Packing halls that ship heavy cartons still stack them on pallets by hand, and at 100 kg a carton that takes two people and a hoist. They need a floor-mounted column palletizing robot arm. It takes closed cartons one at a time from an existing roller conveyor (roller tops 596 mm above the floor) and stacks them level on pallets of 1,200 x 1,000 x 140 mm. Cartons stand close together, so only their tops are free.

Fork trucks bring the pallets. Each pallet's corner must come to the same place, and the robot must know that a pallet is there. The back of the conveyor needs protection from hand trucks.

The hall is indoors, at 5 to 40 °C, with carton dust. The robot works behind a fence, to ISO 10218-1. Its control cabinet is a separate order.

The maker builds 120 a year. It is a general machine builder with cutting, forming, welding, machining and painting in house, and foundries, forges, moulders, gear cutters, heat treaters and catalogue suppliers within reach.

| Target | Value |
|---|---|
| Carton | up to 100 kg, 400 x 530 x 365 mm |
| Reach from turning axis | 900 to 2,350 mm |
| Working sector | at least 300° |
| Stack height with pallet | up to 1,800 mm |
| Lowest carton on the pallet | 100 mm high |
| Rate at 100 kg | 6 cartons a minute |
| Life | 20,000 h |
| Overall height | at most 3,650 mm |
| Base on the floor | within 750 x 900 mm |
| Mass | at most 1,400 kg |
| Electricity | 380 V three-phase, 50 Hz, 8.5 kW |
| Air | 0.5 to 0.6 MPa, G1/2, at most 300 Nl/min |
| Power or air failure | carton must not fall |
| Push on pallet stop or conveyor guard | 1 kN |

The designer's answer:

**What the load asks**

The gripper will weigh about 27 kg, so 127 kg hangs at 2,350 mm: 127 x 9.81 x 2.35 = 2.9 kN m before the arm's own weight. Six cartons a minute for 20,000 h is 7.2 million load cycles, so welds are judged by fatigue.

**1. Keep gravity off the turning drives**

With level hinges, a shoulder motor would hold those 2.9 kN m all day, and a linkage would have to keep the carton level. I make the slew, elbow and wrist axes upright and give height to a separate lift. Bearings then carry the weight, and the carton stays level by itself.

**2. Turn the whole column**

A fixed column with the shoulder on its carriage would block part of the sector. It would also add the 67 kg slew drive to about 208 kg of lifted arm. So the column turns, and the inner link is rigid with the carriage. Links of 1,100 and 1,250 mm give the reach. Folded to 140°, they bring the wrist to 816 mm from the axis.

**3. Stroke sets the column's height**

The gripper's face must reach an 1,800 stack and a carton top at 240. A stroke of 1,800 takes it from 193 to 1,993. The guide blocks are 112 long in rows 366 apart. With 60 of run-out at each end, the rails need 1,800 + 366 + 112 + 120 = 2,398, hence 2,400.

The column is two bent 10 mm S355 channels, 300 square. A carton at full reach tilts it by only about 0.3 mm at the gripper (2.3 kN m over 2 m, I = 1.63 x 10⁸ mm⁴).

**4. Rack and counterweight**

- A 40 mm ball screw of 20 lead would need 1,875 rpm for 625 mm/s. Over 2 m, whirl limits it to about 1,300. A steeper screw would run, but a rack bolts flat to the column and has no free length.
- A 3 kW servo, a 10:1 gearhead and a 20-tooth, module 3 pinion give 14.3 x 10 / 0.030 = 4.8 kN, or 4.5 after losses.
- Without a counterweight, 308 kg on the 1.5 m/s² ramp takes 3.5 kN. With 185 kg on two leaf chains inside the column it takes (308 - 185) x 9.81 + 493 x 1.5 = 1.9 kN. Empty, only about 23 kg is unbalanced.
- Past each end a sensor trips at 3 mm and a buffer is met at 20.

**5. Arm sections sized for fatigue**

The inner link is a 140 x 100 x 10 tube. Its weakest section lies just past the gussets, where a cable slot and a hand hole face each other: 3.6 kN m on the ramp over 92 cm³ is about 40 MPa. A 5 mm wall would see about 70. The outer link, 120 x 80 x 8, sees about 36 MPa. Neither figure counts the notches at slots and weld toes, or the twist with a bent elbow; with these the welds must be worked out against their fatigue classes before release. Two ribs behind the carriage plate take the arm's moment to the upper guide blocks.

**6. Drives for the three hinges**

| Axis | Motor, ratio | Speed | Rated / peak, N m |
|---|---|---|---|
| Slew | 2.3 kW, 137.8:1 | 85°/s | 1,210 / 2,400 |
| Elbow | 1.5 kW, 121:1 | 148°/s | 460 / 1,380 |
| Wrist | 0.75 kW, 81:1 | 220°/s | 155 / 410 |

Stretched and loaded, the arm has about 950 kg m² about the slew axis. Full slew torque gives 2.5 rad/s², and the elbow must then hold about 1,100 N m. That is why slew is held to 2,400.

The elbow reducer's own bearings carry the outer link: 127 x 9.81 x 1.25 = 1,560 N m, plus about 300 for the link, times 1.15 on the ramp, is about 2,150 of the 3,430 allowed. No separate slewing ring is needed there.

**7. Hold by the top, even when supplies fail**

A clamp has no free sides to grip, so I use vacuum. Fifty-six cells of 38 mm at -60 kPa hold 56 x 1,134 x 0.06 = 3.8 kN, against 1.13 kN for a carton on the ramp. Full slew torque would also swing it at 2.5 x 2.35 = 5.9 m/s², and at 85°/s it would pull outward at 1.484² x 2.35 = 5.2: at right angles, 7.8 together. At a friction of 0.5 that would ask for 100 x (9.81 + 7.8 / 0.5) = 2.5 kN: a margin of 1.5, where card needs 2. So with a carton on, the controller keeps swings clear of the lift's ramps and within 4.6 m/s², at full reach 62°/s with 0.7 s ramps. That asks for 100 x (9.81 + 4.6 / 0.5) = 1.9 kN and gives just 2, so the friction on dusty card is to be measured. Each cell has a 0.8 mm throttle, so an uncovered one leaks little. The suction valve is open without current. Non-return valves shut the vacuum in if air fails, and a pressure switch then has the carton set down. Every axis has a spring brake. But only about 1 l is shut in. One open cell's leak of 5 l/min lets it sink from -60 to -16 kPa, which just bears 100 kg, in about 5 s, and after a power cut nothing sets the carton down. An air receiver must feed the ejectors until a backup supply has let the robot do so; both are to be sized.

**8. Leads through four moving axes**

Leads and air rise through the hollow slew reducer in a steel sleeve, twisting 165° over 0.8 m, or 206° a metre. Those for the arm then run up a conduit, round a cable carrier and into the inner link. What goes further crosses elbow and wrist in two conduits. The last conduit ends on an arm that swivels 44° each way, so the wrist keeps ±180°.

**9. Dust, pallet and trucks**

Bellows cover rails and rack. A welded angle of tube fixes the pallet's corner, and its photoelectric switch sees the pallet. Its legs are short, so the driver must square the pallet. One switch can't tell a skewed pallet; a second, at the long leg's end, is not in the model yet. A low rail on two posts guards the conveyor.

**Making 120 a year**

- Plates, gussets and covers: laser-cut, bent where needed. Thick flanges are flame-cut.
- Column, carriage with inner link, and outer link: welded, then seats cut on a boring mill, because welding pulls them out of line. Seats carry stock for this.
- Elbow housing, drum and wrist housing: turned from S355 hollow bar.
- Pinions: 16MnCr5, hobbed, case hardened, ground.
- Gripper plates and ejector bodies: 6061, milled, so that channels and seal grooves are cut in the solid.
- Bought: servos, reducers, gearhead, rails, rack, chain, bellows, carrier, pneumatics.

**Assembly and service**

1. Set the slew reducer on the pedestal and screw it from below; push the sleeve in from below; anchor the base; add stops, centre gear, housing and motor.
2. Crane on the column with rails and rack; lower in the counterweight; fit sheaves and guide blocks.
3. Screw on the carriage, hang the chains and set them alike by their nuts.
4. Add elbow drive, outer link, wrist drive, tool flange and gripper.
5. Lay the leads, set zeros with gauge pins, then close bellows, hood and covers.

Hand holes under both links reach the leads. A battery pump greases the rack.

**Check against the brief**

| Target | Verdict |
|---|---|
| 100 kg carton | to be tested: with loaded swings held to 4.6 m/s², the grip of 3.8 kN is twice the need of 1.9 kN at a friction of 0.5; friction, and the ratings of the slew and wrist bearings, to be confirmed |
| Reach 900 to 2,350 | met: 816 to 2,350 |
| Sector 300° | met: 330° |
| Stack 1,800; lowest carton 100 | met: face travels 193 to 1,993; a tall carton for the top layer must come in from a free side, not over its neighbours |
| 6 a minute | to be tested: about 9.0 s of motion for a top-layer carton, 90° swings and 0.9 s ramps, or 62°/s and 0.7 s when loaded |
| Rollers at 596 | met: carton tops at 696 to 961 lie within the face's travel |
| 20,000 h | to be tested, once weld fatigue and the bearing lives of reducers and guides are worked out |
| Height 3,650 | met: 3,290 |
| Base 750 x 900 | met: 650 x 810 |
| Mass 1,400 kg | met: about 1,200 |
| 380 V, 8.5 kW | voltage met; power to be tested: the four motors are rated at 7.55 kW together, before losses |
| Air 300 Nl/min | G1/2 met; flow to be tested: about 260 if the regulator on the conveyor is set to 0.5 MPa, which the manual must demand; at 0.6 MPa it would be about 300, with no margin |
| Carton held on failure | not met, as a small leak drops it in about 5 s; the remedy is to be tested, above all how long the vacuum lasts |
| 1 kN push | to be tested, above all the anchors and the clamping of the pallet stop's slotted feet |
| ISO 10218-1 | to be assessed |
| 5 to 40 °C, carton dust | not shown: suppliers must confirm motors, grease and pneumatics for 40 °C; how soon dust clogs the 0.8 mm throttles is to be tested |

Weak spots, of which the first three stay open:

- At full stretch the elbow motor limits the rate. How short the ramps can be before it overheats is to be tested.
- Peak torques exceed the rated torques of all four gear units. Suppliers must confirm them as starting torques.
- A loaded swing at 4.6 m/s² tilts the wrist's bearings with roughly 0.27 kN m, and full slew torque at 85°/s would with 0.46; their rating is to be confirmed.
- A slew stop pin hit at full speed and load bends and must be renewed.
- The robot must be anchored; it does not stand safely by itself.

**What could still drop a carton**

The reserve of air and power is not in the model that follows, and holds up its release. To be worked out are where a carton can be set down after a failure and how long that takes. From this follow the receiver's volume, at 260 Nl/min, and the backup supply's energy. The controller can't soften the jolt when all four brakes drop at once in a loaded swing, so the brakes' torques must be worked out against the grip.

design.py (build123d, millimetres) builds the pieces and their assembly, and ends with product, the parts list, where each made piece names the folder of its shop programs. Its other words: bodies: what moves as one, the first standing still; joins: how the copies of a body hold; joints: a tree, each at 0 in the pose drawn; loops: pins that close a linkage; couples: gears, screws, belts and cables; followers: pushed along until they touch; cables: drawn only; order: each copy with the way it comes from, and how far; show: about six seconds of the product at work; stands: false if it is held, hung or bolted down; mounted: what a wall, door or bench holds; beside: lies by the product; pushed: stays until it is moved on; slings: cloth or cord fast to two bodies; yearly: how many are made in a year; spec: the ratings, loads, sizes and flows of such a product; drives: what moves each axis; tools: tool points with their payload. Part 1 of 6:

FILE: design.py
"""Column palletizer, 100 kg at 2350 mm: slewing column, rack-driven carriage with counterweight, elbow, wrist and vacuum gripper."""

import math
from functools import cache
from typing import NamedTuple

from build123d import *


UP, DOWN, EAST, WEST, NORTH, SOUTH = (0, 0, 1), (0, 0, -1), (1, 0, 0), (-1, 0, 0), (0, 1, 0), (0, -1, 0)
STANDING = (Align.CENTER, Align.CENTER, Align.MIN)
HANGING = (Align.CENTER, Align.CENTER, Align.MAX)
CUT = Mode.SUBTRACT
COARSE = {3: 0.5, 4: 0.7, 5: 0.8, 6: 1, 8: 1.25, 10: 1.5, 12: 1.75, 16: 2}
CLEAR = {3: 3.4, 4: 4.5, 5: 5.5, 6: 6.6, 8: 9, 10: 11, 12: 13.5, 16: 18}
SPIGOT_PLAY = 0.04  # comes off every spigot
FIT_UP = 0.2  # root gap where a tube is welded to a round housing
LEAD_IN = 0.5
SEAT_PLAY, ARM_SEAT_PLAY = 0.12, 0.08  # on the seats of the slew reducer, and of the two in the arm
RING_PRESS, DOWEL_PRESS, LIP_PRESS = 0.02, 0.03, 0.5  # of a bearing's outer ring; of a dowel; of a seal's lip, a side


class Holes(NamedTuple):
    """Like holes: their mouths, the way they run, and what follows the drill."""
    d: float
    at: list
    depth: float
    way: tuple = DOWN
    pitch: float = 0
    blind: bool = False
    counterbore: tuple = (0, 0)
    reamed: bool = False
    countersink: float = 0
    pilot_depth: float = 0


def tapped(m, at, depth, way=DOWN, blind=False, pitch=0):
    return Holes(m, at, depth, way, pitch or COARSE[m], blind)


def clear(m, at, depth, way=DOWN, counterbore=(0, 0)):
    return Holes(CLEAR[m], at, depth, way, counterbore=counterbore)


def polar(r, angle):
    return r * math.cos(math.radians(angle)), r * math.sin(math.radians(angle))


def ring(d, count, first=0):
    return [polar(d / 2, first + 360 * k / count) for k in range(count)]


def grid(us, vs):
    return [(u, v) for u in us for v in vs]


def both(v, middle=0):
    return [middle - v, middle + v]


def row(first, step, count):
    return [first + step * k for k in range(count)]


def level(points, z):
    return [(x, y, z) for x, y in points]


class Servo(NamedTuple):
    frame: float
    length: float
    flange: float
    spigot: float
    spigot_h: float
    circle: float
    screw: int
    shaft: float
    reach: float
    socket: float
    sockets_at: tuple


class Reducer(NamedTuple):
    """Heights count from the case's mounting face, toward the motor; input_d is the pitch circle of the gear that drives the cranks."""
    flange: float
    body: float
    race: float
    top: float
    bottom: float
    face: float
    output: float
    carrier_top: float
    bore: float
    cranks: float
    input_d: float
    case_circle: float
    case_screw: int
    output_circle: float
    output_screw: int
    output_count: int


INNER_LINK, OUTER_LINK = 1100, 1250
SLEW_POSE, ELBOW_POSE, CONVEYOR_TURN = 14, 60, -19
SLEW_RANGE, ELBOW_RANGE, WRIST_RANGE = 165, 140, 180  # each way
CARRIAGE_Z, LOWEST, STROKE, LIFT_SPEED = 2090, 600, 1800, 625
LIFT_RAMP = 1500  # mm/s2; with 100 kg the elbow's bearings then carry 2150 N m of the 3430 that they are allowed

# Bought drive units, with the outsides and pilots of their catalogues: reducers of sizes 200C, 125N and 20E
SERVO_130 = Servo(130, 210, 14, 110, 5, 145, 8, 22, 54, 23, (110, 188))
SERVO_110 = Servo(110, 197, 14, 95, 5, 130, 8, 19, 40, 23, (96, 176))
SERVO_80 = Servo(80, 133, 10, 70, 3, 90, 6, 19, 35, 12, (76, 118))
SLEW_REDUCER = Reducer(347, 347, 296, 0, -94, -102, 260, -14, 90, 176, 110, 318, 10, 200, 12, 12)
ELBOW_REDUCER = Reducer(221, 186, 174, 14, -50, -56, 160, -9, 32, 72, 18, 204, 10, 124, 10, 12)
WRIST_REDUCER = Reducer(145, 123, 113, 14, -46, -51, 105, -13, 24, 54, 18, 134, 6, 82, 10, 6)
REDUCER_FLANGE_T, SPUR_GAP, SPUR_T = 14, 2, 10
SLEW_RATIO, GEARHEAD_RATIO, ELBOW_RATIO, WRIST_RATIO = 34.86, 10, 121, 81
KEYS = {19: (6, 2.8), 22: (6, 2.8), 25: (8, 3.3)}  # DIN 6885: width, and depth in the hub
CORD, GROOVE_W, GROOVE_DEPTH = 3, 4, 2.5
THIN_CORD, THIN_GROOVE_W, THIN_GROOVE_DEPTH = 2, 2.7, 1.5
PLUG_THREAD, PLUG_L = (8, 1), 8  # grease ports and vents
INPUT_HUB, INPUT_FLOOR, INPUT_OVERHANG = 30, 5, 0.5  # the input gears' teeth stand ahead of the shafts' ends
OUTPUT_DOWELS = {SLEW_REDUCER: (10, 24), ELBOW_REDUCER: (8, 20), WRIST_REDUCER: (8, 20)}  # each output is clocked between two of its screws
ZERO_PIN, ZERO_SMALL_PIN = 10, 6  # an axis is at its zero when a gauge pin enters both of its reamed holes
LOCK_WASHERS = {4: (4.3, 7, 0.5), 5: (5.3, 9, 0.6), 6: (6.4, 10, 0.7), 8: (8.4, 13, 0.8)}  # serrated, drawn pressed flat


def dowel_place(unit):
    return polar(unit.output_circle / 2, 360 / unit.output_count)


# Base
FLOOR_PLATE = (650, 810, 20)
FLOOR_T, FLOOR_OPENING = FLOOR_PLATE[2], 260  # the opening lets a driver reach the reducer's screws
ANCHOR_HOLES = clear(16, level(grid(both(250), both(335)), FLOOR_T), FLOOR_T)
SPARE_ANCHOR_HOLES = clear(16, level(grid([0], both(335)) + grid([260], both(110)), FLOOR_T), FLOOR_T)
PEDESTAL_R, PEDESTAL_TAIL, TAIL_HALF, ROLL_ENDS = 235, 280, 187, 122
PEDESTAL_Z, PEDESTAL_WALL, PEDESTAL_TOP_T, PLATE_BEND_R = 175, 10, 30, 15
SHELL_H = PEDESTAL_Z - PEDESTAL_TOP_T - FLOOR_T
CARRIER_SEAT, CARRIER_SEAT_D = 5, SLEW_REDUCER.output + SEAT_PLAY
SLEEVE_D, SLEEVE_BORE, SLEEVE_FLANGE, SLEEVE_FLANGE_T, SLEEVE_L = 65, 57, 100, 8, 205
SLEEVE_CIRCLE = ring(84, 4, 45)
SLEEVE_HOLES = clear(6, level(SLEEVE_CIRCLE, -SLEEVE_FLANGE_T), SLEEVE_FLANGE_T, UP)
STOP_R, STOP_STEP, STOP_AT = 215, 6, 21
CARRIER_HOLES = clear(12, level(ring(SLEW_REDUCER.output_circle, SLEW_REDUCER.output_count, 15), 0), PEDESTAL_TOP_T, UP)
SLEEVE_THREADS = tapped(6, level(SLEEVE_CIRCLE, 0), 14, UP, blind=True)
CARRIER_RING, CARRIER_RING_DEPTH, SLEEVE_RING_Z = 96, 2.3, 10  # these two O-rings keep the grease from the screws and the sleeve's fit
STOP_THREADS = tapped(10, level([polar(STOP_R, a) for a in row(-75, STOP_STEP, 26)], PEDESTAL_TOP_T), 20, blind=True)
PEDESTAL_CLAMP_HOLES = clear(8, level(ring(310, 4, 45), PEDESTAL_TOP_T), PEDESTAL_TOP_T)  # for the mill's clamping screws
STOP_IN, STOP_OUT, STOP_W, STOP_H, LUG_W, LUG_H, LUG_DEEP = 176, 232, 72, 50, 26, 78, 20
LANES, LUG_IN = {1: 190, -1: 216}, 2  # by the side that the block stands on; each dog meets only the lug in its own lane
STOP_PAD, STOP_PAD_Z, STOP_PAD_STUD = (20, 12), 65, 10  # polyurethane, on the face that the dog meets
STOP_DOWEL, STOP_DOWEL_R = (16, 32), 192  # takes the blow in shear
STOP_DOWEL_HOLE = Holes(STOP_DOWEL[0], [(STOP_DOWEL_R, 0, 0)], STOP_DOWEL[1] / 2 + 1, UP, blind=True, reamed=True)
SLEW_ZERO_AT = polar(222, 110)
PEDESTAL_PIN_HOLES = {
    "stop dowels": Holes(STOP_DOWEL[0] - DOWEL_PRESS, level([polar(STOP_DOWEL_R, a) for a in both(STOP_AT)], PEDESTAL_TOP_T), STOP_DOWEL[1] / 2, blind=True, reamed=True),
    "carrier dowel": Holes(OUTPUT_DOWELS[SLEW_REDUCER][0] - DOWEL_PRESS, level([dowel_place(SLEW_REDUCER)], PEDESTAL_TOP_T - CARRIER_SEAT), OUTPUT_DOWELS[SLEW_REDUCER][1] / 2, blind=True, reamed=True),
    "zero hole": Holes(ZERO_PIN, level([SLEW_ZERO_AT], PEDESTAL_TOP_T), 15, blind=True, reamed=True)}
STOP_HOLES = clear(10, level([polar(STOP_R, a) for a in both(STOP_STEP)], STOP_H), STOP_H, counterbore=(17, 12))
# The dogs are tough pins with a free length of 46. They bear the drive's peak torque at 430 MPa; hit at full speed and load (1 kJ) one bends by 27 degrees
# at 45 kN, and is then let down from its set screw and renewed
DOG_D, DOG_L, DOG_SUNK, DOG_ROOM, DOG_EAR, DOG_MEETS = 24, 90, 57, (54, 26, 24), (80, 48), SLEW_RANGE + 1.5
DOG_ANGLES = {side: side * (DOG_MEETS + STOP_AT + math.degrees(math.asin((LUG_W / 2 + STOP_PAD[1] + DOG_D / 2) / lane))) for side, lane in LANES.items()}
SOCKETS_AT, SOCKET_WINDOW, SOCKET_SCREWS, INLET_D = both(90), (86, 35), grid(both(51.5), both(16)), 21  # Han 16B bulkhead housings
SOCKET_PLATE, HAND_WINDOW = (350, 110, 5), (310, 82)  # the plate comes off, and opens the pedestal to a hand
SOCKET_PLATE_SCREWS = grid(both(166), both(42, SHELL_H / 2))
SOCKET_PLATE_HOLES = clear(6, level(SOCKET_PLATE_SCREWS, SOCKET_PLATE[2]), SOCKET_PLATE[2])
BACK_HOLES = tapped(6, level(SOCKET_PLATE_SCREWS, PEDESTAL_WALL), PEDESTAL_WALL)
SOCKET_THREADS = tapped(4, level([(u + a, SHELL_H / 2 + b) for u in SOCKETS_AT for a, b in SOCKET_SCREWS], SOCKET_PLATE[2]), SOCKET_PLATE[2])
INLET_TAIL, AIR_SWITCH, SLEEVE_BUSH = 26, (30, 30, 52), (51, 64, 3, 12)
EARTH_AT, EARTH_LUG_T = (0, 33), 1
EARTH_HOLE = tapped(6, level([EARTH_AT], SOCKET_PLATE[2]), SOCKET_PLATE[2])

# Slew housing and column foot
HOUSING_Z, HOUSING_D, HOUSING_H, CASE_SEAT, CEILING = 262, 424, 80, 10, 52
SLEW_MODULE, SLEW_PINION_TEETH, CENTRE_TEETH = 2.5, 21, 83
SLEW_MOTOR_X = -SLEW_MODULE * (SLEW_PINION_TEETH + CENTRE_TEETH) / 2
CENTRE_BEARING, SLEEVE_SEAL, PINION_ROOM = (80, 100, 10), (65, 85, 10), 64
CASE_SEAT_D, CENTRE_SEAT_D = SLEW_REDUCER.body + SEAT_PLAY, CENTRE_BEARING[1]  # H7: both outer rings slide into their seats
CENTRE_FLOAT, CENTRE_SPRING = 2, (86, 99, 0.8)  # a disc spring above the upper bearing takes up the stack's scatter
CENTRE_SEAT_END = CEILING + CENTRE_BEARING[2] + CENTRE_FLOAT
CENTRE_GEAR_Z, CENTRE_GEAR_W, CENTRE_BORE, CENTRE_COLLAR, SEAL_STEP = 289, 20, 68, 86, 76
SLEW_PINION_W, SLEW_PINION_HUB, END_WASHER = 24, 40, (9, 32, 4)
FOOT_Z, FOOT_D, FOOT_T, FOOT_BORE, MOTOR_WINDOW, SOCKET_RELIEF = HOUSING_Z + HOUSING_H, 496, 28, 80, 136, 40
FOOT_CIRCLE = [polar(195, side * a) for a in (15, 27, 78, 90, 102, 153) for side in (1, -1)]
FOOT_DOWELS, FOOT_DOWEL_D = [polar(195, a) for a in both(40)], 12
FOOT_SCREW_HOLES = clear(12, level(FOOT_CIRCLE, FOOT_T), FOOT_T)
FOOT_DOWEL_HOLES = Holes(FOOT_DOWEL_D, level(FOOT_DOWELS, FOOT_T), FOOT_T, reamed=True)
FOOT_ZERO_HOLE = Holes(ZERO_PIN, level([SLEW_ZERO_AT], FOOT_T), FOOT_T, reamed=True)
SUNK_CLAMP = (15, 8)  # the mill's clamping screws lie below the face that is cut
FOOT_CLAMP_HOLES = clear(8, level(grid(both(202), both(110)), 0), FOOT_T, UP, SUNK_CLAMP)  # outside the column, where a fixture reaches them
HOUSING_CLAMP_HOLES = [clear(8, level([polar(195, a) for a in (*both(58), *both(52, 180))], z), HOUSING_H / 2, way, SUNK_CLAMP) for z, way in ((0, UP), (HOUSING_H, DOWN))]
SLEW_CASE_CIRCLE = [p for p in ring(SLEW_REDUCER.case_circle, 16, 11.25) if p[0] > -150]
SLEW_CASE_HOLES = clear(10, level(SLEW_CASE_CIRCLE, HOUSING_H), HOUSING_H - CASE_SEAT, counterbore=(18, 15))
DOGS = [polar(lane, DOG_ANGLES[side]) for side, lane in LANES.items()]
HOUSING_TOP_HOLES = {"case holes": SLEW_CASE_HOLES, "foot holes": tapped(12, level(FOOT_CIRCLE, HOUSING_H), 26, blind=True),
                     "motor holes": tapped(8, level([(SLEW_MOTOR_X + x, y) for x, y in ring(SERVO_130.circle, 4, 45)], HOUSING_H), 16, blind=True),
                     "dowel holes": Holes(FOOT_DOWEL_D - DOWEL_PRESS, level(FOOT_DOWELS, HOUSING_H), 20, blind=True, reamed=True)}
DOG_HOLES = Holes(DOG_D, level(DOGS, DOG_ROOM[2]), DOG_SUNK - DOG_ROOM[2], UP, blind=True, reamed=True)
DOG_SCREW_Z, DOG_SCREW_L, DOG_WALLS_R = (DOG_ROOM[2] + DOG_SUNK) / 2, 10, {1: HOUSING_D / 2, -1: LANES[-1] + DOG_EAR[1] / 2}
DOG_SCREW_HOLES = [tapped(8, [(*polar(r, DOG_ANGLES[side]), DOG_SCREW_Z)], r - LANES[side] - DOG_D / 2 + 2, (*polar(-1, DOG_ANGLES[side]), 0)) for side, r in DOG_WALLS_R.items()]
BONDED_SEAL = (10.7, 16, 1.5)
GREASE_PORTS = [Holes(PLUG_THREAD[0], [(*polar(HOUSING_D / 2, a), HOUSING_H / 2)], PLUG_L + 3, (*polar(-1, a), 0), PLUG_THREAD[1], True,
                      pilot_depth=(HOUSING_D - SLEW_REDUCER.race) / 2 + 3) for a in both(135)]
SLEW_MOTOR_SEAT = SERVO_130.spigot_h + 1

# Column
COLUMN_Z, COLUMN_TOP, COLUMN_WALL = FOOT_Z + FOOT_T, 3075, 10
COLUMN_BACK, COLUMN_SEAM, COLUMN_FRONT, COLUMN_HALF = -175, 40, 125, 150
COLUMN_MID = (COLUMN_BACK + COLUMN_FRONT) / 2
SEAM_GAP, SEAM_GAPS_Z = (4, 115), row(2850, -275, 9)  # the seams are stitch welded, and stand open between the welds
SPARE_SCREWS, SPARE_CLIP = grid([83], (2860, 2880)), (-72, 1947)  # for a limit switch and a clip on the near side
MOTOR_DOOR, SHEAVE_NOTCH = (210, 310), (180, 35)
GUSSET, GUSSET_TOE, GUSSET_T, GUSSETS_AT = (66, 800), 10, 15, (-122, 84)
OUTLET_X, OUTLET_Z, OUTLET_WINDOW, OUTLET_PLATE, OUTLET_THREAD = -60, 570, 72, (84, 210, 8), 50
OUTLET_HOLES = clear(6, level(grid(both(30), both(92)), OUTLET_PLATE[2]), OUTLET_PLATE[2])
CONDUIT_X, CONDUIT_Y, CLIPS_Z, TRUNK_CONDUIT, ARM_CONDUIT = -15, -182, (1000, 1480), 42.5, 34.5
HOIST_X, HOIST_Z, HOIST_BOSS = 76, 2590, (40, 22)
HOIST_HOLE = tapped(16, [(0, 0, HOIST_BOSS[1])], HOIST_BOSS[1])
TOP_T, TOP_OPENING, TOP_RIM = 20, 230, 16
RAIL_Y, RAIL_Z, RAIL_L, RAIL_W, RAIL_H = 120, 525, 2400, 34, 29  # size 35 profile rail
RAIL_PAD_W, RAIL_PAD_T, RAIL_SHOULDER, RAIL_PAD_IN = 45, 21, 3, 25
RAIL_PITCHES = grid(row(40, 80, 30), [0])
RAIL_HOLES = clear(8, level(RAIL_PITCHES, RAIL_H), RAIL_H, counterbore=(14, 12))
RAIL_PAD_HOLES = tapped(8, level(RAIL_PITCHES, RAIL_PAD_T), RAIL_PAD_T)
BLOCK_W, BLOCK_L, GUIDE_H, BLOCK_SCREWS = 70, 112, 55, grid(both(25), both(25))
LIFT_MODULE, LIFT_TEETH, GREASER_TEETH, RACK_TEETH, BACKLASH = 3, 20, 17, 216, 0.2
RACK_PITCH, RACK_SIDE, RACK_Y, RACK_Z = math.pi * LIFT_MODULE, 29, 10, 810
RACK_L, RACK_SCREW_IN, RACK_PAD_W, RACK_PAD_T = RACK_TEETH * RACK_PITCH, 16, 30, 30
RACK_BACK, RACK_SHOULDER = RACK_SIDE - LIFT_MODULE - RACK_SCREW_IN, 4  # from the screws to the rack's back, which lies against the pad's shoulder
RACK_SCREWS_X = row(RACK_L / 32, RACK_L / 16, 16)
RACK_HOLES = clear(8, level(grid(RACK_SCREWS_X, [-RACK_SCREW_IN]), RACK_SIDE), RACK_SIDE, counterbore=(14, 9))
RACK_PAD_HOLES = tapped(8, level(grid(RACK_SCREWS_X, [0]), RACK_PAD_T), RACK_PAD_T)
# Past each end of the stroke a switch trips at 3 and the buffer is met at 20; brake and buffer stop 625 mm/s by 50, and all else is clear to 60
TRIP, OVERTRAVEL, RUN_OUT = 3, 20, 60
BUFFER_X, BUFFER_Y, BUFFER, BUFFER_BLOCK = 180, -10, (63, 63), (85, 50, 40)
BUFFER_HOLE = tapped(10, [(BUFFER_X - COLUMN_FRONT, 0, BUFFER_BLOCK[2])], BUFFER_BLOCK[2])
SENSOR, SENSOR_SCREWS, SENSOR_WAY = (26, 40, 22), both(12), (-62, 480)
GROMMET_HOLE, GROMMET_BORE, GROMMET_BARB, GROMMET_RIM = 14, 10.2, 0.7, 2

# Counterweight and sheaves
SHEAVE_R, SHEAVE_RIM, SHEAVE_W, SHEAVE_GROOVE, SHEAVE_Z, CHAIN_Y, CHAIN_D = 100, 106, 36, 21, 3175, 60, 12
SHEAVE_X, CHAIN_X = COLUMN_MID + SHEAVE_R, COLUMN_MID + 2 * SHEAVE_R
SHEAVE_BEARING, SHEAVE_RIB, SPACER_D = (25, 52, 15), 45, 32
STAND_Y, STAND_T, STAND_W, STAND_CROWN = 118, 20, 90, 32
STAND_RISE = SHEAVE_Z - COLUMN_TOP - TOP_T
STAND_HOLES = [Holes(SHEAVE_BEARING[0], [(0, STAND_RISE, STAND_T)], STAND_T, reamed=True),
               tapped(8, [(0, STAND_RISE + STAND_CROWN, STAND_T / 2)], STAND_CROWN - 10, SOUTH)]
SLAB, SLAB_CORNER, SLABS, SHOE, SHOE_PLAY, WEIGHT_LOWEST = (222, 220, 40), 15, 12, (262, 12), (2.5, 2.5), 690
WEIGHT_Z = WEIGHT_LOWEST + LOWEST + STROKE - CARRIAGE_Z
WEIGHT_H = SLABS * SLAB[2] + 2 * SHOE[1]
SHOES_Z = (SLAB[2], WEIGHT_H - SLAB[2] - SHOE[1])  # between slabs, so that the tie rods' nuts bear on steel
SLABS_Z = [0, *row(SLAB[2] + SHOE[1], SLAB[2], SLABS - 2), WEIGHT_H - SLAB[2]]
WEIGHT_GUIDE, GUIDE_BAR_Z = (2400, 16, 25), 640
WEIGHT_REST, RESTS_X, REST_Z = (50, 30, 40), both(92, COLUMN_MID), WEIGHT_LOWEST - RUN_OUT - 15  # with its chains off the weight stands on four ledges, still in its guides
SLAB_HOLES = clear(16, level(grid([0], both(CHAIN_Y)), SLAB[2]), SLAB[2])
ANCHOR_H, ANCHOR_PIN_Z, ANCHOR_STUD, ANCHOR_RISE, ANCHOR_NUT = 50, 40, 80, 22, (12, 18, 10.8)  # the nuts on the carriage's anchors set each chain by 11 either way

# Covers
SHEET, BRACKET_T, MOVING_T, MOVING_BEND = 2, 3, 6, 10
HOOD_Z, HOOD_SHELF, HOOD_KNEE, HOOD_TOP, HOOD_BASE, HOOD_CROWN = 3020, 3105, 3160, 3290, (-107, 253), (-55, 200)
HOOD_BACK, APRON_FRONT, APRON_HALF, APRON_NOTCH = COLUMN_BACK - SHEET, 264, 189, (70, 190)
HOOD_LINE = [(HOOD_BACK, HOOD_Z), (HOOD_BACK, HOOD_SHELF), (HOOD_BASE[0], HOOD_SHELF), (HOOD_BASE[0], HOOD_KNEE), (HOOD_CROWN[0], HOOD_TOP),
             (HOOD_CROWN[1], HOOD_TOP), (HOOD_BASE[1], HOOD_KNEE), (HOOD_BASE[1], HOOD_SHELF)]
HOOD_SCREWS_X, HOOD_SCREWS_Z = (-140, 0, 60), (3045, COLUMN_TOP + TOP_T / 2)
HOOD_HOLES = clear(5, level(grid(HOOD_SCREWS_X, HOOD_SCREWS_Z), SHEET), SHEET)
COVER_LINE, COVER_LAP = [(-200, 378), (-227, 378), (-324, 460), (-324, 675), (COLUMN_BACK - 1, 800)], -130
COVER_HOLES = clear(5, level(grid([-141], (420, 590, 760)), SHEET), SHEET)
BOARD, BOARD_PLATE, BOARD_Z, STANDOFF_H = (120, 70, 1.6), (248, 90), 680, 8
BOARD_TERMINALS, TERMINAL_Y = {"io": -30, "low sensor": -3, "high sensor": 11, "valve": 25, "switch": 39}, -27
BOARD_SCREWS = grid(both(55), both(30))
TIE_Y, TIE_EDGE, TIE_SLOT = -58, -66, (3, 6)  # each lead is tied to the plate between two slots
TIE_SLOTS = grid(sorted({x for u in BOARD_TERMINALS.values() for x in both(7, u)}), [TIE_Y])
TONGUE_ENDS, EDGE_STRIP = (TIE_SLOTS[0][0] - 7, TIE_SLOTS[-1][0] + 7), (4.5, 1.5)  # the strip keeps the leads off the cut edge: its depth and wall
BOARD_PLATE_HOLES = clear(5, level(grid(both(115), both(30)), SHEET), SHEET)
BELLOWS_BACK, BELLOWS_FRONT, BELLOWS_HALF, PLEAT, PLEATS, CLOTH = 150, 260, 185, 28, 40, 1.5  # each pleat is two folds of 28: 2240 of cloth
BELLOWS_Z, BELLOWS_TOP, END_FRAME_T, END_SPACER = 425, 3017, 3, (6.4, 12, 25)  # the spacers leave room to slide the guide blocks onto their rails
BELLOWS_SHUT = 100  # less than the 112 below and the 104 above that the run-out leaves
BELLOWS_SCREWS, END_PLATE_T = grid([BELLOWS_FRONT - 14], row(-150, 100, 4)), 3
END_FRAME_IN, END_SCREWS_AT, END_BRACKET = 200, grid([218], both(RAIL_Y)), (110, 30, 12)
END_BRACKET_HOLE = tapped(6, [(END_SCREWS_AT[0][0] - COLUMN_FRONT, 0, END_BRACKET[2])], END_BRACKET[2])

# Carriage: heights from its lower edge
BLOCK_LAND, BLOCK_SIDE = 6, RAIL_Y - BLOCK_W / 2  # the guide blocks sit on two milled lands
LAND_EDGES = {-1: BLOCK_SIDE, 1: BLOCK_SIDE - 0.5}  # the near blocks lie against their land's edge, which sets the pinion's mesh
CARRIAGE_BACK, CARRIAGE_T, CARRIAGE_HALF, CARRIAGE_H = COLUMN_FRONT + RAIL_PAD_T + GUIDE_H - BLOCK_LAND, 25, 160, 450
CARRIAGE_FACE = CARRIAGE_BACK + CARRIAGE_T
BLOCK_ROW, INNER_Z = 42, 132
SPINE, SPINE_Y = [(0, 0), (416, 0), (416, 12), (290, 55), (70, 55), (0, 30)], 78  # two ribs behind the plate carry the arm's moment to the upper blocks
SENSORS_Z = (LOWEST - TRIP, LOWEST + STROKE + CARRIAGE_H + TRIP)
LIFT_ZERO_AT = (58, CARRIAGE_H / 2)  # in line with the column's hole at the middle of the stroke
BLOCKS = grid(both(RAIL_Y), (BLOCK_ROW, CARRIAGE_H - BLOCK_ROW))
BLOCK_HOLES = clear(8, level([(y + a, z + b) for y, z in BLOCKS for a, b in BLOCK_SCREWS], CARRIAGE_T), CARRIAGE_T)
PINION_Y, PINION_Z, GREASER_Y, GREASER_Z = RACK_Y - LIFT_MODULE * LIFT_TEETH / 2, 360, RACK_Y - LIFT_MODULE * GREASER_TEETH / 2, 258
PINION_X, PINION_W, PINION_HUB, PINION_SHAFT = 156, 32, 46, 25
GEARHEAD_FLANGE, GEARHEAD_BODY, GEARHEAD_L, GEARHEAD_SPIGOT, GEARHEAD_CIRCLE = 115, 106, 131, 110, ring(130, 4, 45)
GEARHEAD_FRONT, GEARHEAD_REAR, GEARHEAD_SEAT, PINION_BORE = 40, 34, 13, 72
GEARHEAD_HOLES = tapped(8, level([(PINION_Y + a, PINION_Z + b) for a, b in GEARHEAD_CIRCLE], CARRIAGE_T), CARRIAGE_T)
AXLE_FLANGE, AXLE_SHANK, AXLE_JOURNAL, AXLE_SCREWS, GREASER_X, GREASER_W = (68, 8), 20, 12, grid([0], both(25)), 158, 24
SIDE_COVER, SIDE_SCREWS_Z = (74, 1.5), (50, 230, 400)
PUMP, PUMP_Z, PUMP_ANGLE = (64, 92, 110), 200, (24, 2)  # hangs on the far side cover's two upper screws
ACCESS_HOLES = Holes(25, level(grid(both(RAIL_Y), [CARRIAGE_H / 2]), CARRIAGE_T), CARRIAGE_T)
VENT_HOLES = clear(8, level(grid(both(40), [INNER_Z]), CARRIAGE_T), CARRIAGE_T)  # open into the inner link
CARRIAGE_CLAMP_HOLES = clear(8, level(grid(both(25), [55]), CARRIAGE_T), CARRIAGE_T)  # for the fixture
CARRIAGE_ZERO_HOLE = Holes(ZERO_PIN, level([LIFT_ZERO_AT], CARRIAGE_T), CARRIAGE_T, reamed=True)
AXLE_SEAT = Holes(AXLE_SHANK, [(GREASER_Y, GREASER_Z, CARRIAGE_T)], CARRIAGE_T, reamed=True)
CARRIAGE_THREADS = [tapped(6, level(BLOCKS, CARRIAGE_T), CARRIAGE_T), tapped(5, level([(GREASER_Y + a, GREASER_Z + b) for a, b in AXLE_SCREWS], CARRIAGE_T), CARRIAGE_T)]
CARRIAGE_EDGE_HOLES = [tapped(4, [(side * CARRIAGE_HALF, z, CARRIAGE_T / 2) for z in SIDE_SCREWS_Z], 10, (-side, 0, 0), blind=True) for side in (-1, 1)]
SIDE_COVER_HOLES = clear(4, level(grid([-CARRIAGE_T / 2], SIDE_SCREWS_Z), SIDE_COVER[1]), SIDE_COVER[1])
LUG = (45, 30, 30)
LUG_HOLE = clear(12, [(CARRIAGE_BACK - CHAIN_X, 0, LUG[2])], LUG[2])
FRAME_IN, FRAME_LIP, TAB_W, TAB_L = 232, 15, 22, 57
TAB_HOLES = clear(6, [(CARRIAGE_FACE + BRACKET_T, y, BRACKET_T + BLOCK_ROW) for y in both(RAIL_Y)], BRACKET_T, WEST)

# Inner link and elbow
INNER_TUBE = (140, 100, 10, 12)  # width, height, wall, corner; hot-finished, with a thick wall against fatigue at the gussets' toes
INNER_L = INNER_LINK - CARRIAGE_FACE
WING, WING_T, WINGS_Z = (300, 85), 10, (90, 164)
KNEE, KNEE_Y, KNEE_HOLE, TOE = (330, 68), 45, (45, 26, 25), 6
ELBOW_Z, ELBOW_D, ELBOW_H, ELBOW_SLANT, ELBOW_CORE, ELBOW_ROOM, ELBOW_WEB = 72, 230, 115, 12, 150, 170, (30, 50)
ELBOW_CUP, CUP_OFFSET, CUP_FLOOR = 184, 15, ELBOW_WEB[1] + 2  # the cup lies off the axis, so that its wall is 38 thick behind the tube's upper flange
ELBOW_STOP, ELBOW_STOP_X = (146, 40, 30), 960  # the peg meets its ends at 144 degrees, before the outer link or its carton reaches the carrier's brackets
ELBOW_ZERO_R = 128
ELBOW_ZERO_HOLE = Holes(ZERO_SMALL_PIN, [(ELBOW_STOP[0] / 2, ELBOW_ZERO_R + ELBOW_STOP_X - INNER_LINK, 0)], 15, UP, blind=True, reamed=True)
ELBOW_VENTS, WRIST_VENTS = grid([0], both(66)), grid([0], both(45))
NIPPLE_Z, NIPPLE_SPOT = 26, (16, 5)
GLAND_PLATE, GLAND_THREAD, GLAND_H, LEAD_HOLES = (160, 80, 15), 32, 45, grid([56], both(10))
LIFT_LEADS = ((7, 11), (-7, 7))  # where each passes its gland, and how thick it is
GLAND_SCREWS, TUBE_SLOT, HAND_HOLE = grid(both(68), both(28)), (96, 38, 26), (90, 44)
GLAND_PLATE_HOLES = clear(5, level(GLAND_SCREWS, GLAND_PLATE[2]), GLAND_PLATE[2], counterbore=(10, 6))
INNER_GLANDS, INNER_HAND_HOLES, SIDE_WINDOW = (530, 750), (530, 880), (285, 60, 46)

# Cable carrier, 25 x 103, and its brackets
LINK_PITCH, LINK_H, LINK_HALF, LINK_CHEEK, LINK_PIN, LINK_BEND, LINK_LIMITS = 48, 40, 58, 4, 12, 22.5, (-2, 29)
CARRIER_X, CARRIER_Y, CARRIER_TOP, LINKS_DOWN, LINKS_UP = 64, -307, 1533, 10, 19
LINKS_ROUND = round(180 / LINK_BEND)
HEADINGS = [-90] * LINKS_DOWN + row(-90 + LINK_BEND, LINK_BEND, LINKS_ROUND - 1) + [90] * LINKS_UP
PINS = [Vector(CARRIER_X, CARRIER_Y, CARRIER_TOP)]
for heading in HEADINGS:
    PINS.append(PINS[-1] + Vector(polar(LINK_PITCH, heading)[0], 0, polar(LINK_PITCH, heading)[1]))
END_L, END_SCREWS = 60, grid((30, 46), both(50))
BRACKET_OUT, BRACKET_IN = CARRIER_Y - LINK_HALF - 7, CARRIER_Y + LINK_HALF
FIXED_BACK, FIXED_FRONT, FIXED_TOP, FIXED_BOTTOM = CARRIER_X - LINK_H / 2, 117, 1782, 1545
FIXED_FOOT_X, FIXED_FOOT_Z, FIXED_FOOT_H, FIXED_STRUT = (56, 86), FIXED_TOP + 16, 30, 60
FIXED_FOOT_HOLES = clear(6, [(x, -COLUMN_HALF - BRACKET_T, FIXED_FOOT_Z - FIXED_TOP + BRACKET_T) for x in FIXED_FOOT_X], BRACKET_T, NORTH)
FIXED_BACK_HOLES = clear(5, level([(CARRIER_Y + y, CARRIER_TOP + z) for z, y in END_SCREWS], 0), BRACKET_T, UP)
MOVING_X, MOVING_END_Z = PINS[-1].X + LINK_H / 2, PINS[-1].Z - CARRIAGE_Z
MOVING_TOP, MOVING_ARM, MOVING_BOTTOM, MOVING_DEEP, MOVING_EYE = 161, 104, -117, 62, (108, 48)
MOVING_FOOT_X, MOVING_FOOT_Z, MOVING_FOOT_L = 357, (113, 136), 46
MOVING_FOOT_HOLES = clear(6, [(-INNER_TUBE[0] / 2 - MOVING_T, z, MOVING_FOOT_X - MOVING_X) for z in MOVING_FOOT_Z], MOVING_T, EAST)
MOVING_END_HOLES = clear(5, level([(CARRIER_Y + y, MOVING_END_Z + z) for z, y in END_SCREWS], MOVING_T), MOVING_T)

# Outer link and wrist: heights from the carriage's lower edge
DRUM_D, DRUM_Z, DRUM_H, DRUM_WEB, DRUM_POCKETS, DRUM_COVER_T = 210, -60, 104, (60, 76), (148, 194), 3  # the wall is 31 thick behind the tube's lower flange
OUTPUT_SEAT = 3
DRUM_COVER_CIRCLE = ring(198, 4, 45)
DRUM_COVER_HOLES = clear(5, level(DRUM_COVER_CIRCLE, 0), DRUM_COVER_T, UP)
DRUM_SCREW_HOLES = clear(10, level(ring(ELBOW_REDUCER.output_circle, ELBOW_REDUCER.output_count, 15), DRUM_WEB[0]), DRUM_WEB[1] - DRUM_WEB[0] + OUTPUT_SEAT, UP)
DRUM_HOLES = [DRUM_SCREW_HOLES, tapped(5, level(DRUM_COVER_CIRCLE, 0), 12, UP, blind=True),
              Holes(OUTPUT_DOWELS[ELBOW_REDUCER][0] - DOWEL_PRESS, level([dowel_place(ELBOW_REDUCER)], DRUM_WEB[1]), DRUM_WEB[1] - DRUM_WEB[0], reamed=True)]
DRUM_CLAMP_HOLES = clear(8, level(grid(both(42), [0]), DRUM_WEB[1]), DRUM_WEB[1] - DRUM_WEB[0], counterbore=SUNK_CLAMP)
OUTER_TUBE, OUTER_Z = (120, 80, 8, 10), -7  # hot-finished, with a thick wall against fatigue at the drum's weld
FIN_TIP, FIN_ROOT, MARK = 500, 102, (32, 20, 6)
MARK_HOLE = Holes(ZERO_SMALL_PIN, [(ELBOW_ZERO_R - DRUM_D / 2, 0, 0)], MARK[2], UP, reamed=True)
PEG, PEG_X = (30, 34 + OUTER_TUBE[1]), 150  # welded into both walls
OUTER_GLANDS, OUTER_HAND_HOLES = (257, 925), (257, 520, 925)
WRIST_Z, WRIST_D, WRIST_H, WRIST_CUP, WRIST_ROOM, WRIST_WEB = -53, 145, 93, 125, 100, (29, 41)
WRIST_NIPPLE_Z, WRIST_ZERO = 22, 45  # at the wrist's middle a two-pin gauge enters housing and tool flange at this angle
WRIST_ZERO_HOLE = Holes(ZERO_SMALL_PIN, [(*polar(WRIST_D / 2, WRIST_ZERO), WRIST_NIPPLE_Z)], 10, (*polar(-1, WRIST_ZERO), 0), blind=True, reamed=True)

# Tool flange and gripper: heights from the tool flange's face
TOOL_Z = -136
TOOL_H = WRIST_Z + WRIST_REDUCER.face - TOOL_Z
TOOL_D, TOOL_NECK, TOOL_BORE, TOOL_RIM, TOOL_RECESS, TOOL_CIRCLE, TOOL_DOWEL = 140, 110, 40, 16, (63, 6), ring(120, 8, 22.5), [(60, 0)]
ARM_PLATE, ARM_GLAND, ARM_BORE, ARM_PIN_L = (195, 70, 10.7), -128, 113, 12
ARM_BUSH = (TOOL_NECK + 0.2, 117, 1)  # the arm turns on a polymer bush: its bore, and its flange's diameter and thickness
# At 138 degrees the conduit's post meets the outer link with its rubber ring; the arm then lags, and its slots stop the wrist at 182
ARM_FLOAT, ARM_PIN_R, ARM_PIN_D, ARM_SLOT_W = 44, 63, 8, 8.4
POST_D, POST_H, POST_SPIGOT, POST_BORE, POST_RING, POST_RING_Z = 45, 83, 36, 28, (40, 50, 8), 70
POST_THREAD = tapped(GLAND_THREAD, [(0, 0, POST_H)], 14, blind=True, pitch=1.5)
TOOL_SCREW_HOLES = clear(WRIST_REDUCER.output_screw, level(ring(WRIST_REDUCER.output_circle, WRIST_REDUCER.output_count, 30), 0), TOOL_H + OUTPUT_SEAT, UP, (17, 11))
TOOL_HOLES = [TOOL_SCREW_HOLES, tapped(8, level(TOOL_CIRCLE, 0), TOOL_RIM, UP), tapped(6, level(grid([0], both(ARM_PIN_R)), 0), TOOL_RIM, UP),
              Holes(8 - DOWEL_PRESS, level(TOOL_DOWEL, 0), TOOL_RIM, UP, reamed=True),
              Holes(OUTPUT_DOWELS[WRIST_REDUCER][0] - DOWEL_PRESS, level([dowel_place(WRIST_REDUCER)], 0), TOOL_H, UP, reamed=True)]
TOOL_ZERO_HOLE = Holes(ZERO_SMALL_PIN, [(*polar(-TOOL_D / 2, WRIST_ZERO), TOOL_RIM / 2)], 10, (*polar(1, WRIST_ZERO), 0), blind=True, reamed=True)
SPACER_FLANGE_T, SPACER_TUBE, SPACER_L, SPACER_FOOT, RIB, RIB_TOP, RIB_T = 10, (88.9, 4), 186, (220, 280, 6), (72, 102), 12, 8
RIB_EYE, RIB_EYE_AT, RIB_TURNS = 26, (28, 28), row(45, 90, 4)  # the air tube and both leads pass through the third rib's eye
SPACER_SCREW_HOLES = clear(8, level(TOOL_CIRCLE, 0), SPACER_FLANGE_T, UP)
SPACER_FLANGE_HOLES = [SPACER_SCREW_HOLES, Holes(8, level(TOOL_DOWEL, 0), SPACER_FLANGE_T, UP, reamed=True)]
DRIVER_HOLES = Holes(16, level(TOOL_CIRCLE, SPACER_FOOT[2]), SPACER_FOOT[2])  # the flange's screws and their driver go up through the foot
EJECTOR, EJECTOR_Y, CARTRIDGE_Y, VACUUM_PORT, CAP_T = (220, 130, 35), 75, 25, 12, 8  # the cartridge lies off the body's middle
CARTRIDGES_Y = both(EJECTOR_Y, CARTRIDGE_Y)
CAP_SCREWS = grid(both(52), both(9, EJECTOR[2] / 2)) + [(-12, EJECTOR[2] / 2)]
FITTING_THREAD, EXHAUST_D = (10, 1), 14
EJECTOR_SCREWS = grid((-88, 0, 88), both(50))  # one body serves both sides; its hole under the spacer's tube stays empty
GRIPPER_SCREWS = [(x, middle + y) for middle in both(EJECTOR_Y) for x, y in EJECTOR_SCREWS if math.hypot(x, middle + y) > SPACER_TUBE[0] / 2]
SUCTION, LID_T, SUCTION_T, FOAM_T = (380, 440), 8, 18, 8
CHANNEL_W, CHANNEL_DEPTH, CHANNELS_Y, TRUNKS_X = 16, 13, row(-150, 50, 7), both(45)
CELLS_X, CELL_D, THROTTLE_D = row(-157.5, 45, 8), 38, 0.8  # at -60 kPa the cells hold 3.8 kN
CHECK_VALVE_D, VALVE_RING, NOZZLE_D = 16, 22, 1.6  # a non-return valve under each ejector keeps the vacuum when the air fails
FACE_CORD, FACE_GROOVE, PORT_RING, LID_SEAL = 2.5, (3, 2), 16, (341, 386, 12)  # O-rings round the channels, and round each screw and port within them
CARTRIDGE_BORES, CARTRIDGE_STEP = (18, 20), 12  # stepped, so that the leading O-ring passes the vacuum port without touching
CARTRIDGE_ROOMS = (15, 16)  # the silencer's bore, and the chamber ahead of the nozzle
CARTRIDGE_RINGS, CARTRIDGE_RINGS_AT, NOZZLE_RING = [d - 2 * THIN_GROOVE_DEPTH for d in CARTRIDGE_BORES], both(30), 12
LID_SCREWS, SWITCH_PORT = grid(both(180), (-205, -70, 70, 205)) + grid([0], both(205)), (70, 0)  # the screws go in from below, and the foam covers them
BLOW_PORT = (150, 0)  # a puff of air lets the carton go
SPACER_FOOT_Z = -SPACER_FLANGE_T - SPACER_L - SPACER_FOOT[2]
EJECTOR_Z = SPACER_FOOT_Z - EJECTOR[2]
LID_Z = EJECTOR_Z - LID_T
SUCTION_Z = LID_Z - SUCTION_T
FOAM_Z = SUCTION_Z - FOAM_T
EJECTOR_HOLES = [clear(8, level(EJECTOR_SCREWS, EJECTOR[2]), EJECTOR[2]), Holes(VACUUM_PORT, [(0, CARTRIDGE_Y, 0)], EJECTOR[2] / 2, UP)]
CARTRIDGE_HOLES = [Holes(CARTRIDGE_BORES[0], [(-EJECTOR[0] / 2, CARTRIDGE_Y, EJECTOR[2] / 2)], EJECTOR[0] / 2, EAST),
                   Holes(CARTRIDGE_BORES[1], [(EJECTOR[0] / 2, CARTRIDGE_Y, EJECTOR[2] / 2)], EJECTOR[0] / 2 + CARTRIDGE_STEP, WEST, blind=True, countersink=CARTRIDGE_BORES[1] + 3 * LEAD_IN)]
EJECTOR_END_HOLES = [tapped(5, [(side * EJECTOR[0] / 2, y, z) for y, z in CAP_SCREWS], 10, (-side, 0, 0), blind=True) for side in (-1, 1)]
GRIPPER_THREADS, LID_THREADS = tapped(8, level(GRIPPER_SCREWS, SUCTION_T), SUCTION_T), tapped(5, level(LID_SCREWS, LID_T), LID_T)
LID_SCREW_HOLES = clear(5, level(LID_SCREWS, 0), SUCTION_T, UP, (10, 5.5))
THROTTLES = Holes(THROTTLE_D, level(grid(CELLS_X, CHANNELS_Y), 0), SUCTION_T - CHANNEL_DEPTH, UP)  # an open cell leaks 5 Nl/min: with 14 open the rest hold 2.6 kN
# Valves and switch stand on the bracket's face: their depth, length and height, and their middles from the spacer's foot
VALVE_X, VALVE_BRACKET = 105, (31, 124, 76)
VALVE, BLOW_VALVE, SWITCH = (26, 48, 30), (22, 44, 26), (26, 30, 30)
VALVE_MIDDLE, BLOW_VALVE_MIDDLE, SWITCH_MIDDLE = (38, 58), (-22, 58), (-33, 24)
VALVE_SCREWS, BLOW_VALVE_SCREWS, SWITCH_SCREWS = [(-18, 9), (18, -9)], [(-15, -7), (5, 7)], grid(both(10), [0])
VALVE_HOLES = clear(4, [(VALVE_X - BRACKET_T, y + u, z + v) for (y, z), screws in ((VALVE_MIDDLE, VALVE_SCREWS), (BLOW_VALVE_MIDDLE, BLOW_VALVE_SCREWS), (SWITCH_MIDDLE, SWITCH_SCREWS))
                        for u, v in screws], BRACKET_T, EAST)
VALVE_PORTS = [tapped(FITTING_THREAD[0], [at], 8, way, pitch=FITTING_THREAD[1])  # the inlet, and an outlet to each ejector
               for at, way in (((16, -2, VALVE[2] / 2), DOWN), ((16, -8, -VALVE[2] / 2), UP), ((16, VALVE[1] / 2, 3), SOUTH))]
COIL, COIL_Y, CORE_D, COIL_NUT = (22, 22), 11, 8, (21, 8)
BLOW_COIL, BLOW_PLUG, BLOW_PORTS_Y, BLOW_KNEE = (20, 22), (16, 20), 15, 24
TEE, TEE_Z, TEE_TURN, TEE_TILT, TEE_SCREW = (15, 40, 22), 112, -27, 25, (-11, -11)  # across, run and branch; it is screwed to the spacer's tube
TEE_THREAD = tapped(4, [(*polar(SPACER_TUBE[0] / 2, TEE_TURN), TEE_Z)], SPACER_TUBE[1] + 1, (*polar(-1, TEE_TURN), 0))

# What the robot works on and with
CARTON, BOARD_WALL = (400, 530, 365), 5
STACK_AT, STACK_TURN, PALLET, PALLET_CORNER, PALLET_DECK, PALLET_FOOT = (638, 673), -16, (1200, 1000, 140), (210, -35), 35, (190, 150)
LOCATOR_TUBE, LOCATOR_LEGS, LOCATOR_TAB, LOCATOR_TAB_T, LOCATOR_FOOT = (60, 80, 3, 6), (580, 270), (150, 20, 45, 30), 3, (90, 80, 8)
PALLET_SENSOR, PALLET_SENSOR_X = (12, 22, 34), 55
PALLET_SENSOR_HOLES = tapped(4, level(grid([PALLET_SENSOR_X - 22], both(8)), LOCATOR_TUBE[1] / 2), LOCATOR_TUBE[2])
ROLLER_Z, ROLLER_D, ROLLERS_X, CONVEYOR_HALF, CONVEYOR_X = 596, 50, row(-165, 97, 8), 340, (-222, 572)
CONVEYOR_SIDE, CONVEYOR_LEG, LEGS_X, LEGS_Z, CROSS_BAR_Z = (532, 630, 40, 3), 56, (-100, 425), 58, (70, 125)
CONVEYOR_FACE, GUIDE_POST, GUIDE_POST_Z = CONVEYOR_HALF + CONVEYOR_SIDE[2], (36, 25), (520, 735)
GUIDE_Y, GUIDE_Z, GUIDE_STRIP, GUIDE_PROFILE = 276, 712, (16, 56), (6, 26, 38)  # the profile's front, back and height
GUIDE_ENDS, GUIDE_POSTS_X, GUIDE_ROD_L = {-1: (174, 534), 1: (-205, 555)}, {-1: (270, 463), 1: (-100, 420)}, 180  # on the near side, and on the far one
MOTOR_HANGER, MOTOR_BARS_X, MOTOR_BARS_Z = (60, 290, 303, 30), (80, 265), (320, 360)
PUSHER_X, PUSHER_Y, PUSHER_Z, CYLINDER, CYLINDER_X = (-208, 158), -286, (620, 738), (84, 120, 46), -65
CYLINDER_Z = CONVEYOR_SIDE[1] + 32
CONVEYOR_BOLTS = ([(x, GUIDE_POST[1], z) for x, z in grid(GUIDE_POSTS_X[-1], (537, 618))] + [(x, 0, sum(MOTOR_BARS_Z) / 2) for x in MOTOR_BARS_X]
                  + [(x, CONVEYOR_SIDE[3] - CONVEYOR_SIDE[2], ROLLER_Z - ROLLER_D / 2) for x in ROLLERS_X])
GUARD_TUBE, GUARD_POSTS_X, GUARD_Y, GUARD_H, GUARD_RAIL_Z = (60, 60, 3, 6), (-1090, -45), 810, 330, 180  # the low guard rail behind the conveyor
GUARD_FOOT, GUARD_GUSSET, GUARD_ANCHOR = (80, 170, 8), (50, 50, 6), (14, 62)
GUARD_RAIL_L = GUARD_POSTS_X[1] - GUARD_POSTS_X[0] - GUARD_TUBE[0]


# Features that many pieces share

def block(x0, x1, y0, y1, z0, z1, mode=Mode.ADD):
    with Locations(((x0 + x1) / 2, (y0 + y1) / 2, (z0 + z1) / 2)):
        Box(abs(x1 - x0), abs(y1 - y0), abs(z1 - z0), mode=mode)


def disc(d, z0, z1, mode=Mode.ADD, at=((0, 0),)):
    with Locations(*level(at, z0)):
        Cylinder(d / 2, z1 - z0, align=STANDING, mode=mode)


def rod(d, start, way, length, mode=Mode.ADD):
    with Locations(Plane(start, z_dir=way)):
        Cylinder(d / 2, length, align=STANDING, mode=mode)


def drill_point(d, at):
    with Locations(at):
        Cone(d / 2, 0, d / 2 / math.tan(math.radians(59)), align=STANDING, mode=CUT)


def drill(*patterns):
    """Threads stand at their major diameter; a blind one has two pitches of pilot hole below it, or more."""
    for holes in patterns:
        with Locations(*[Plane(mouth, z_dir=holes.way) for mouth in holes.at]):
            Cylinder(holes.d / 2, holes.depth, align=STANDING, mode=CUT)
            if holes.pitch and holes.blind:
                Cylinder(round(holes.d - holes.pitch, 1) / 2, holes.pilot_depth or holes.depth + 2 * holes.pitch, align=STANDING, mode=CUT)
            if holes.counterbore[0]:
                Cylinder(holes.counterbore[0] / 2, holes.counterbore[1], align=STANDING, mode=CUT)
            if holes.countersink:
                Cone(holes.countersink / 2, 0, holes.countersink / 2, align=STANDING, mode=CUT)
            if holes.counterbore == SUNK_CLAMP:
                drill_point(SUNK_CLAMP[0], Pos(0, 0, SUNK_CLAMP[1]))


def lead_in(d, z, way=DOWN, at=(0, 0)):
    """The chamfer at the mouth of a seat."""
    with Locations(Plane((*at, z), z_dir=way)):
        Cone(d / 2 + LEAD_IN, d / 2, LEAD_IN, align=STANDING, mode=CUT)

def outline(points, plane=Plane.XY):
    with BuildSketch(plane) as sketch:
        Polygon(*points, align=None)
    return sketch.sketch


def turned(points, mode=Mode.ADD):
    revolve(outline(points, Plane.XZ), Axis.Z, mode=mode)


def groove(r0, r1, z0, z1):
    turned([(r0, z0), (r1, z0), (r1, z1), (r0, z1)], CUT)


def slots(size, at, plane):
    with BuildSketch(plane) as sketch:
        with Locations(*at):
            SlotOverall(*size)
    return sketch.sketch


def strip(points, t, r, plane=Plane.XY):
    """The section of a bent sheet that lies to the right of the line through the points, with inside radius r."""
    points = [Vector(p) for p in points]
    ways = [(b - a).normalized() for a, b in zip(points, points[1:])]
    rights = [Vector(w.Y, -w.X) for w in ways]
    inner = [p + (a + b) * (t / (1 + a.dot(b))) for p, a, b in zip(points, [rights[0], *rights], [*rights, rights[-1]])]
    with BuildSketch(plane) as sketch:
        Polygon(*points, *inner[::-1], align=None)
        for k in range(1, len(ways)):
            turns_right = ways[k - 1].cross(ways[k]).Z < 0
            for corner, radius in ((points[k], r + t * turns_right), (inner[k], r + t * (not turns_right))):
                fillet(sketch.vertices().sort_by_distance(corner)[0], radius)
    return sketch.sketch


def flange(a, b, t, leg, up=True, radius=None):
    """Bends a flange from the edge a to b of a sheet that lies to its left. leg: its outline, as (along the edge, height)."""
    radius = radius or t
    along = (Vector(b) - Vector(a)).normalized()
    out, rise = Vector(along.Y, -along.X), Vector(0, 0, 1 if up else -1)
    root = Vector(*a, 0 if up else t)
    centre, middle = root + rise * (radius + t), (out - rise).normalized()
    arcs = [Edge.make_three_point_arc(centre - rise * r, centre + middle * r, centre + out * r) for r in (radius, radius + t)]
    ends = [Edge.make_line(centre + way * radius, centre + way * (radius + t)) for way in (-rise, out)]
    extrude(Face(Wire(arcs + ends)), (Vector(b) - Vector(a)).length, dir=along)
    extrude(Face(Wire.make_polygon([root + out * radius + along * s + rise * h for s, h in leg])), t, dir=out)


def plain_leg(s0, s1, t, height, radius=None):
    start = t + (radius or t)
    return [(s0, start), (s1, start), (s1, height), (s0, height)]


def box_section(width, height, wall, corner):
    with BuildSketch(Plane.YZ) as sketch:
        RectangleRounded(width, height, corner)
        RectangleRounded(width - 2 * wall, height - 2 * wall, corner - wall, mode=CUT)
    return sketch.sketch


def gear_outline(module, teeth, z):
    """Involute teeth of 20 degrees as a hob generates them, with a tooth on the x axis."""
    r, slope, nose = module * teeth / 2, math.radians(20), 0.25 * module
    half, depth = math.pi * module / 4 + BACKLASH / 2, 1.25 * module
    nose_x, nose_y = half + (nose - depth) * math.tan(slope) - nose / math.cos(slope), nose - depth

    def generated(x, y, lean):
        across = -y / math.tan(lean)
        return math.hypot(across, r + y), math.atan2(across, r + y) - (across - x) / r

    tip = math.sin(slope) * (math.sqrt((r + module) ** 2 - (r * math.cos(slope)) ** 2) - r * math.sin(slope))
    foot = nose_y - nose * math.sin(slope)
    root = [generated(nose_x + nose * math.cos(a), nose_y - nose * math.sin(a), a) for a in map(math.radians, (90, 65, 45, 32, 25, 20))]
    flank = [generated(half + y * math.tan(slope), y, slope) for y in (foot + (tip - foot) * k / 6 for k in range(7))]
    floor, land = math.degrees(root[0][1]), math.degrees(flank[-1][1])
    edges = []
    for gap in row(180 / teeth, 360 / teeth, teeth):
        spot = lambda radius, angle: Vector(*polar(radius, gap + angle), z)
        edges += [Edge.make_spline([spot(radius, -math.degrees(a)) for radius, a in curve[::-1]]) for curve in (flank, root)]
        edges.append(Edge.make_three_point_arc(*[spot(r - depth, a) for a in (-floor, 0, floor)]))
        edges += [Edge.make_spline([spot(radius, math.degrees(a)) for radius, a in curve]) for curve in (root, flank)]
        edges.append(Edge.make_three_point_arc(*[spot(r + module, a) for a in (land, 180 / teeth, 360 / teeth - land)]))
    return Face(Wire(edges))


def keyed_bore(d, z0, z1):
    width, depth = KEYS[d]
    disc(d, z0, z1, CUT)
    block(0, d / 2 + depth, -width / 2, width / 2, z0, z1, CUT)


def key(d, z0, z1):
    width, depth = KEYS[d]
    block(0, d / 2 + depth - 0.3, -width / 2, width / 2, z0, z1)


def hexagon(across_flats, z0, z1, mode=Mode.ADD):
    extrude(outline(ring(across_flats / math.cos(math.pi / 6), 6), Plane.XY.offset(z0)), z1 - z0, mode=mode)


# Standard parts

@cache
def cap_screw(m, length):
    """ISO 4762."""
    head, socket = {3: (5.5, 2.5), 4: (7, 3), 5: (8.5, 4), 6: (10, 5), 8: (13, 6), 10: (16, 8), 12: (18, 10)}[m]
    with BuildPart() as part:
        turned([(0, -length), (m / 2 - 0.4, -length), (m / 2, 0.4 - length), (m / 2, 0), (head / 2, 0), (head / 2, 0.9 * m), (head / 2 - 0.1 * m, m), (0, m)])
        hexagon(socket, 0.45 * m, m, CUT)
    return part.part


@cache
def button_screw(m, length):
    """ISO 7380."""
    head, socket = {4: (7.6, 2.5), 5: (9.5, 3), 6: (10.5, 4)}[m]
    with BuildPart() as part:
        with BuildSketch(Plane.XZ):
            with BuildLine():
                Polyline((0.45 * m, 0.55 * m), (0, 0.55 * m), (0, -length), (m / 2, -length), (m / 2, 0), (head / 2, 0), (head / 2, 0.08 * m))
                RadiusArc((0.45 * m, 0.55 * m), (head / 2, 0.08 * m), head * 0.6)
            make_face()
        revolve(axis=Axis.Z)
        hexagon(socket, 0.2 * m, m, CUT)
    return part.part


@cache
def stud(m, length, socket=0):
    """Threaded rod, or with a socket an ISO 4026 set screw."""
    with BuildPart() as part:
        Cylinder(m / 2, length, align=HANGING)
        if socket:
            hexagon(socket, -m / 2, 0, CUT)
    return part.part


@cache
def nut(m, across_flats, height):
    with BuildPart() as part:
        hexagon(across_flats, 0, height)
        disc(m, 0, height, CUT)
    return part.part


@cache
def lock_nut():
    """ISO 7040, M16."""
    with BuildPart() as part:
        hexagon(24, 0, 14.8)
        turned([(0, 14.8), (11.3, 14.8), (11.3, 18), (9.6, 19.6), (0, 19.6)])
        disc(16, 0, 19.6, CUT)
    return part.part


@cache
def washer(bore, outside, t):
    with BuildPart() as part:
        disc(outside, 0, t)
        disc(bore, 0, t, CUT)
    return part.part


@cache
def dowel(d, length):
    with BuildPart() as part:
        Cylinder(d / 2, length, align=STANDING)
        chamfer(part.edges().filter_by(GeomType.CIRCLE), d / 10)
    return part.part


@cache
def shoulder_screw(length):
    """ISO 7379, 8 across, M6."""
    with BuildPart() as part:
        disc(6, -11, 0)
        disc(ARM_PIN_D, 0, length)
        disc(13, length, length + 5.5)
        hexagon(4, length + 2, length + 6, CUT)
    return part.part


@cache
def bearing_ring(size, outer):
    bore, outside, width = size
    race, ball = (bore + (outside - bore) * 0.32) / 2, (outside - bore) * 0.06
    play = 0.02 * outer
    track = [(race + play, 0), (race + play, width * 0.3), (race - ball + play, width / 2), (race + play, width * 0.7), (race + play, width)]
    edge = outside / 2 if outer else bore / 2
    with BuildPart() as part:
        turned([*track, (edge, width), (edge, 0)])
    return part.part


@cache
def lip_seal(bore, outside, width):
    """DIN 3760 A."""
    r, rim, wall = bore / 2, outside / 2 + LIP_PRESS / 5, (outside - bore) / 8
    back = width - min(wall, width / 3)
    with BuildPart() as part:
        turned([(rim, 0), (rim, width), (r + wall, width), (r - LIP_PRESS, width / 3), (r + wall, width / 4), (r + 2 * wall, back),
                (rim - wall, back), (rim - wall, 0)])
    return part.part


@cache
def o_ring(bore, cord=THIN_CORD):
    """Drawn as sold, so that it stands into the faces that squeeze it."""
    with BuildPart() as part:
        Torus((bore + cord) / 2, cord / 2)
    return part.part


def case_ring(unit):
    return o_ring(unit.body - 2 * GROOVE_DEPTH, CORD)


@cache
def grommet(panel, bore=GROMMET_BORE, hole=GROMMET_HOLE):
    """With no bore it is a blind plug."""
    r, inner = hole / 2, bore / 2
    with BuildPart() as part:
        turned([(inner, GROMMET_RIM), (r + GROMMET_RIM, GROMMET_RIM), (r + GROMMET_RIM, 0), (r + 0.1, 0), (r + 0.1, -panel), (r + GROMMET_BARB, -panel),
                (r - 0.5, -panel - 3), (inner, -panel - 3)])
    return part.part
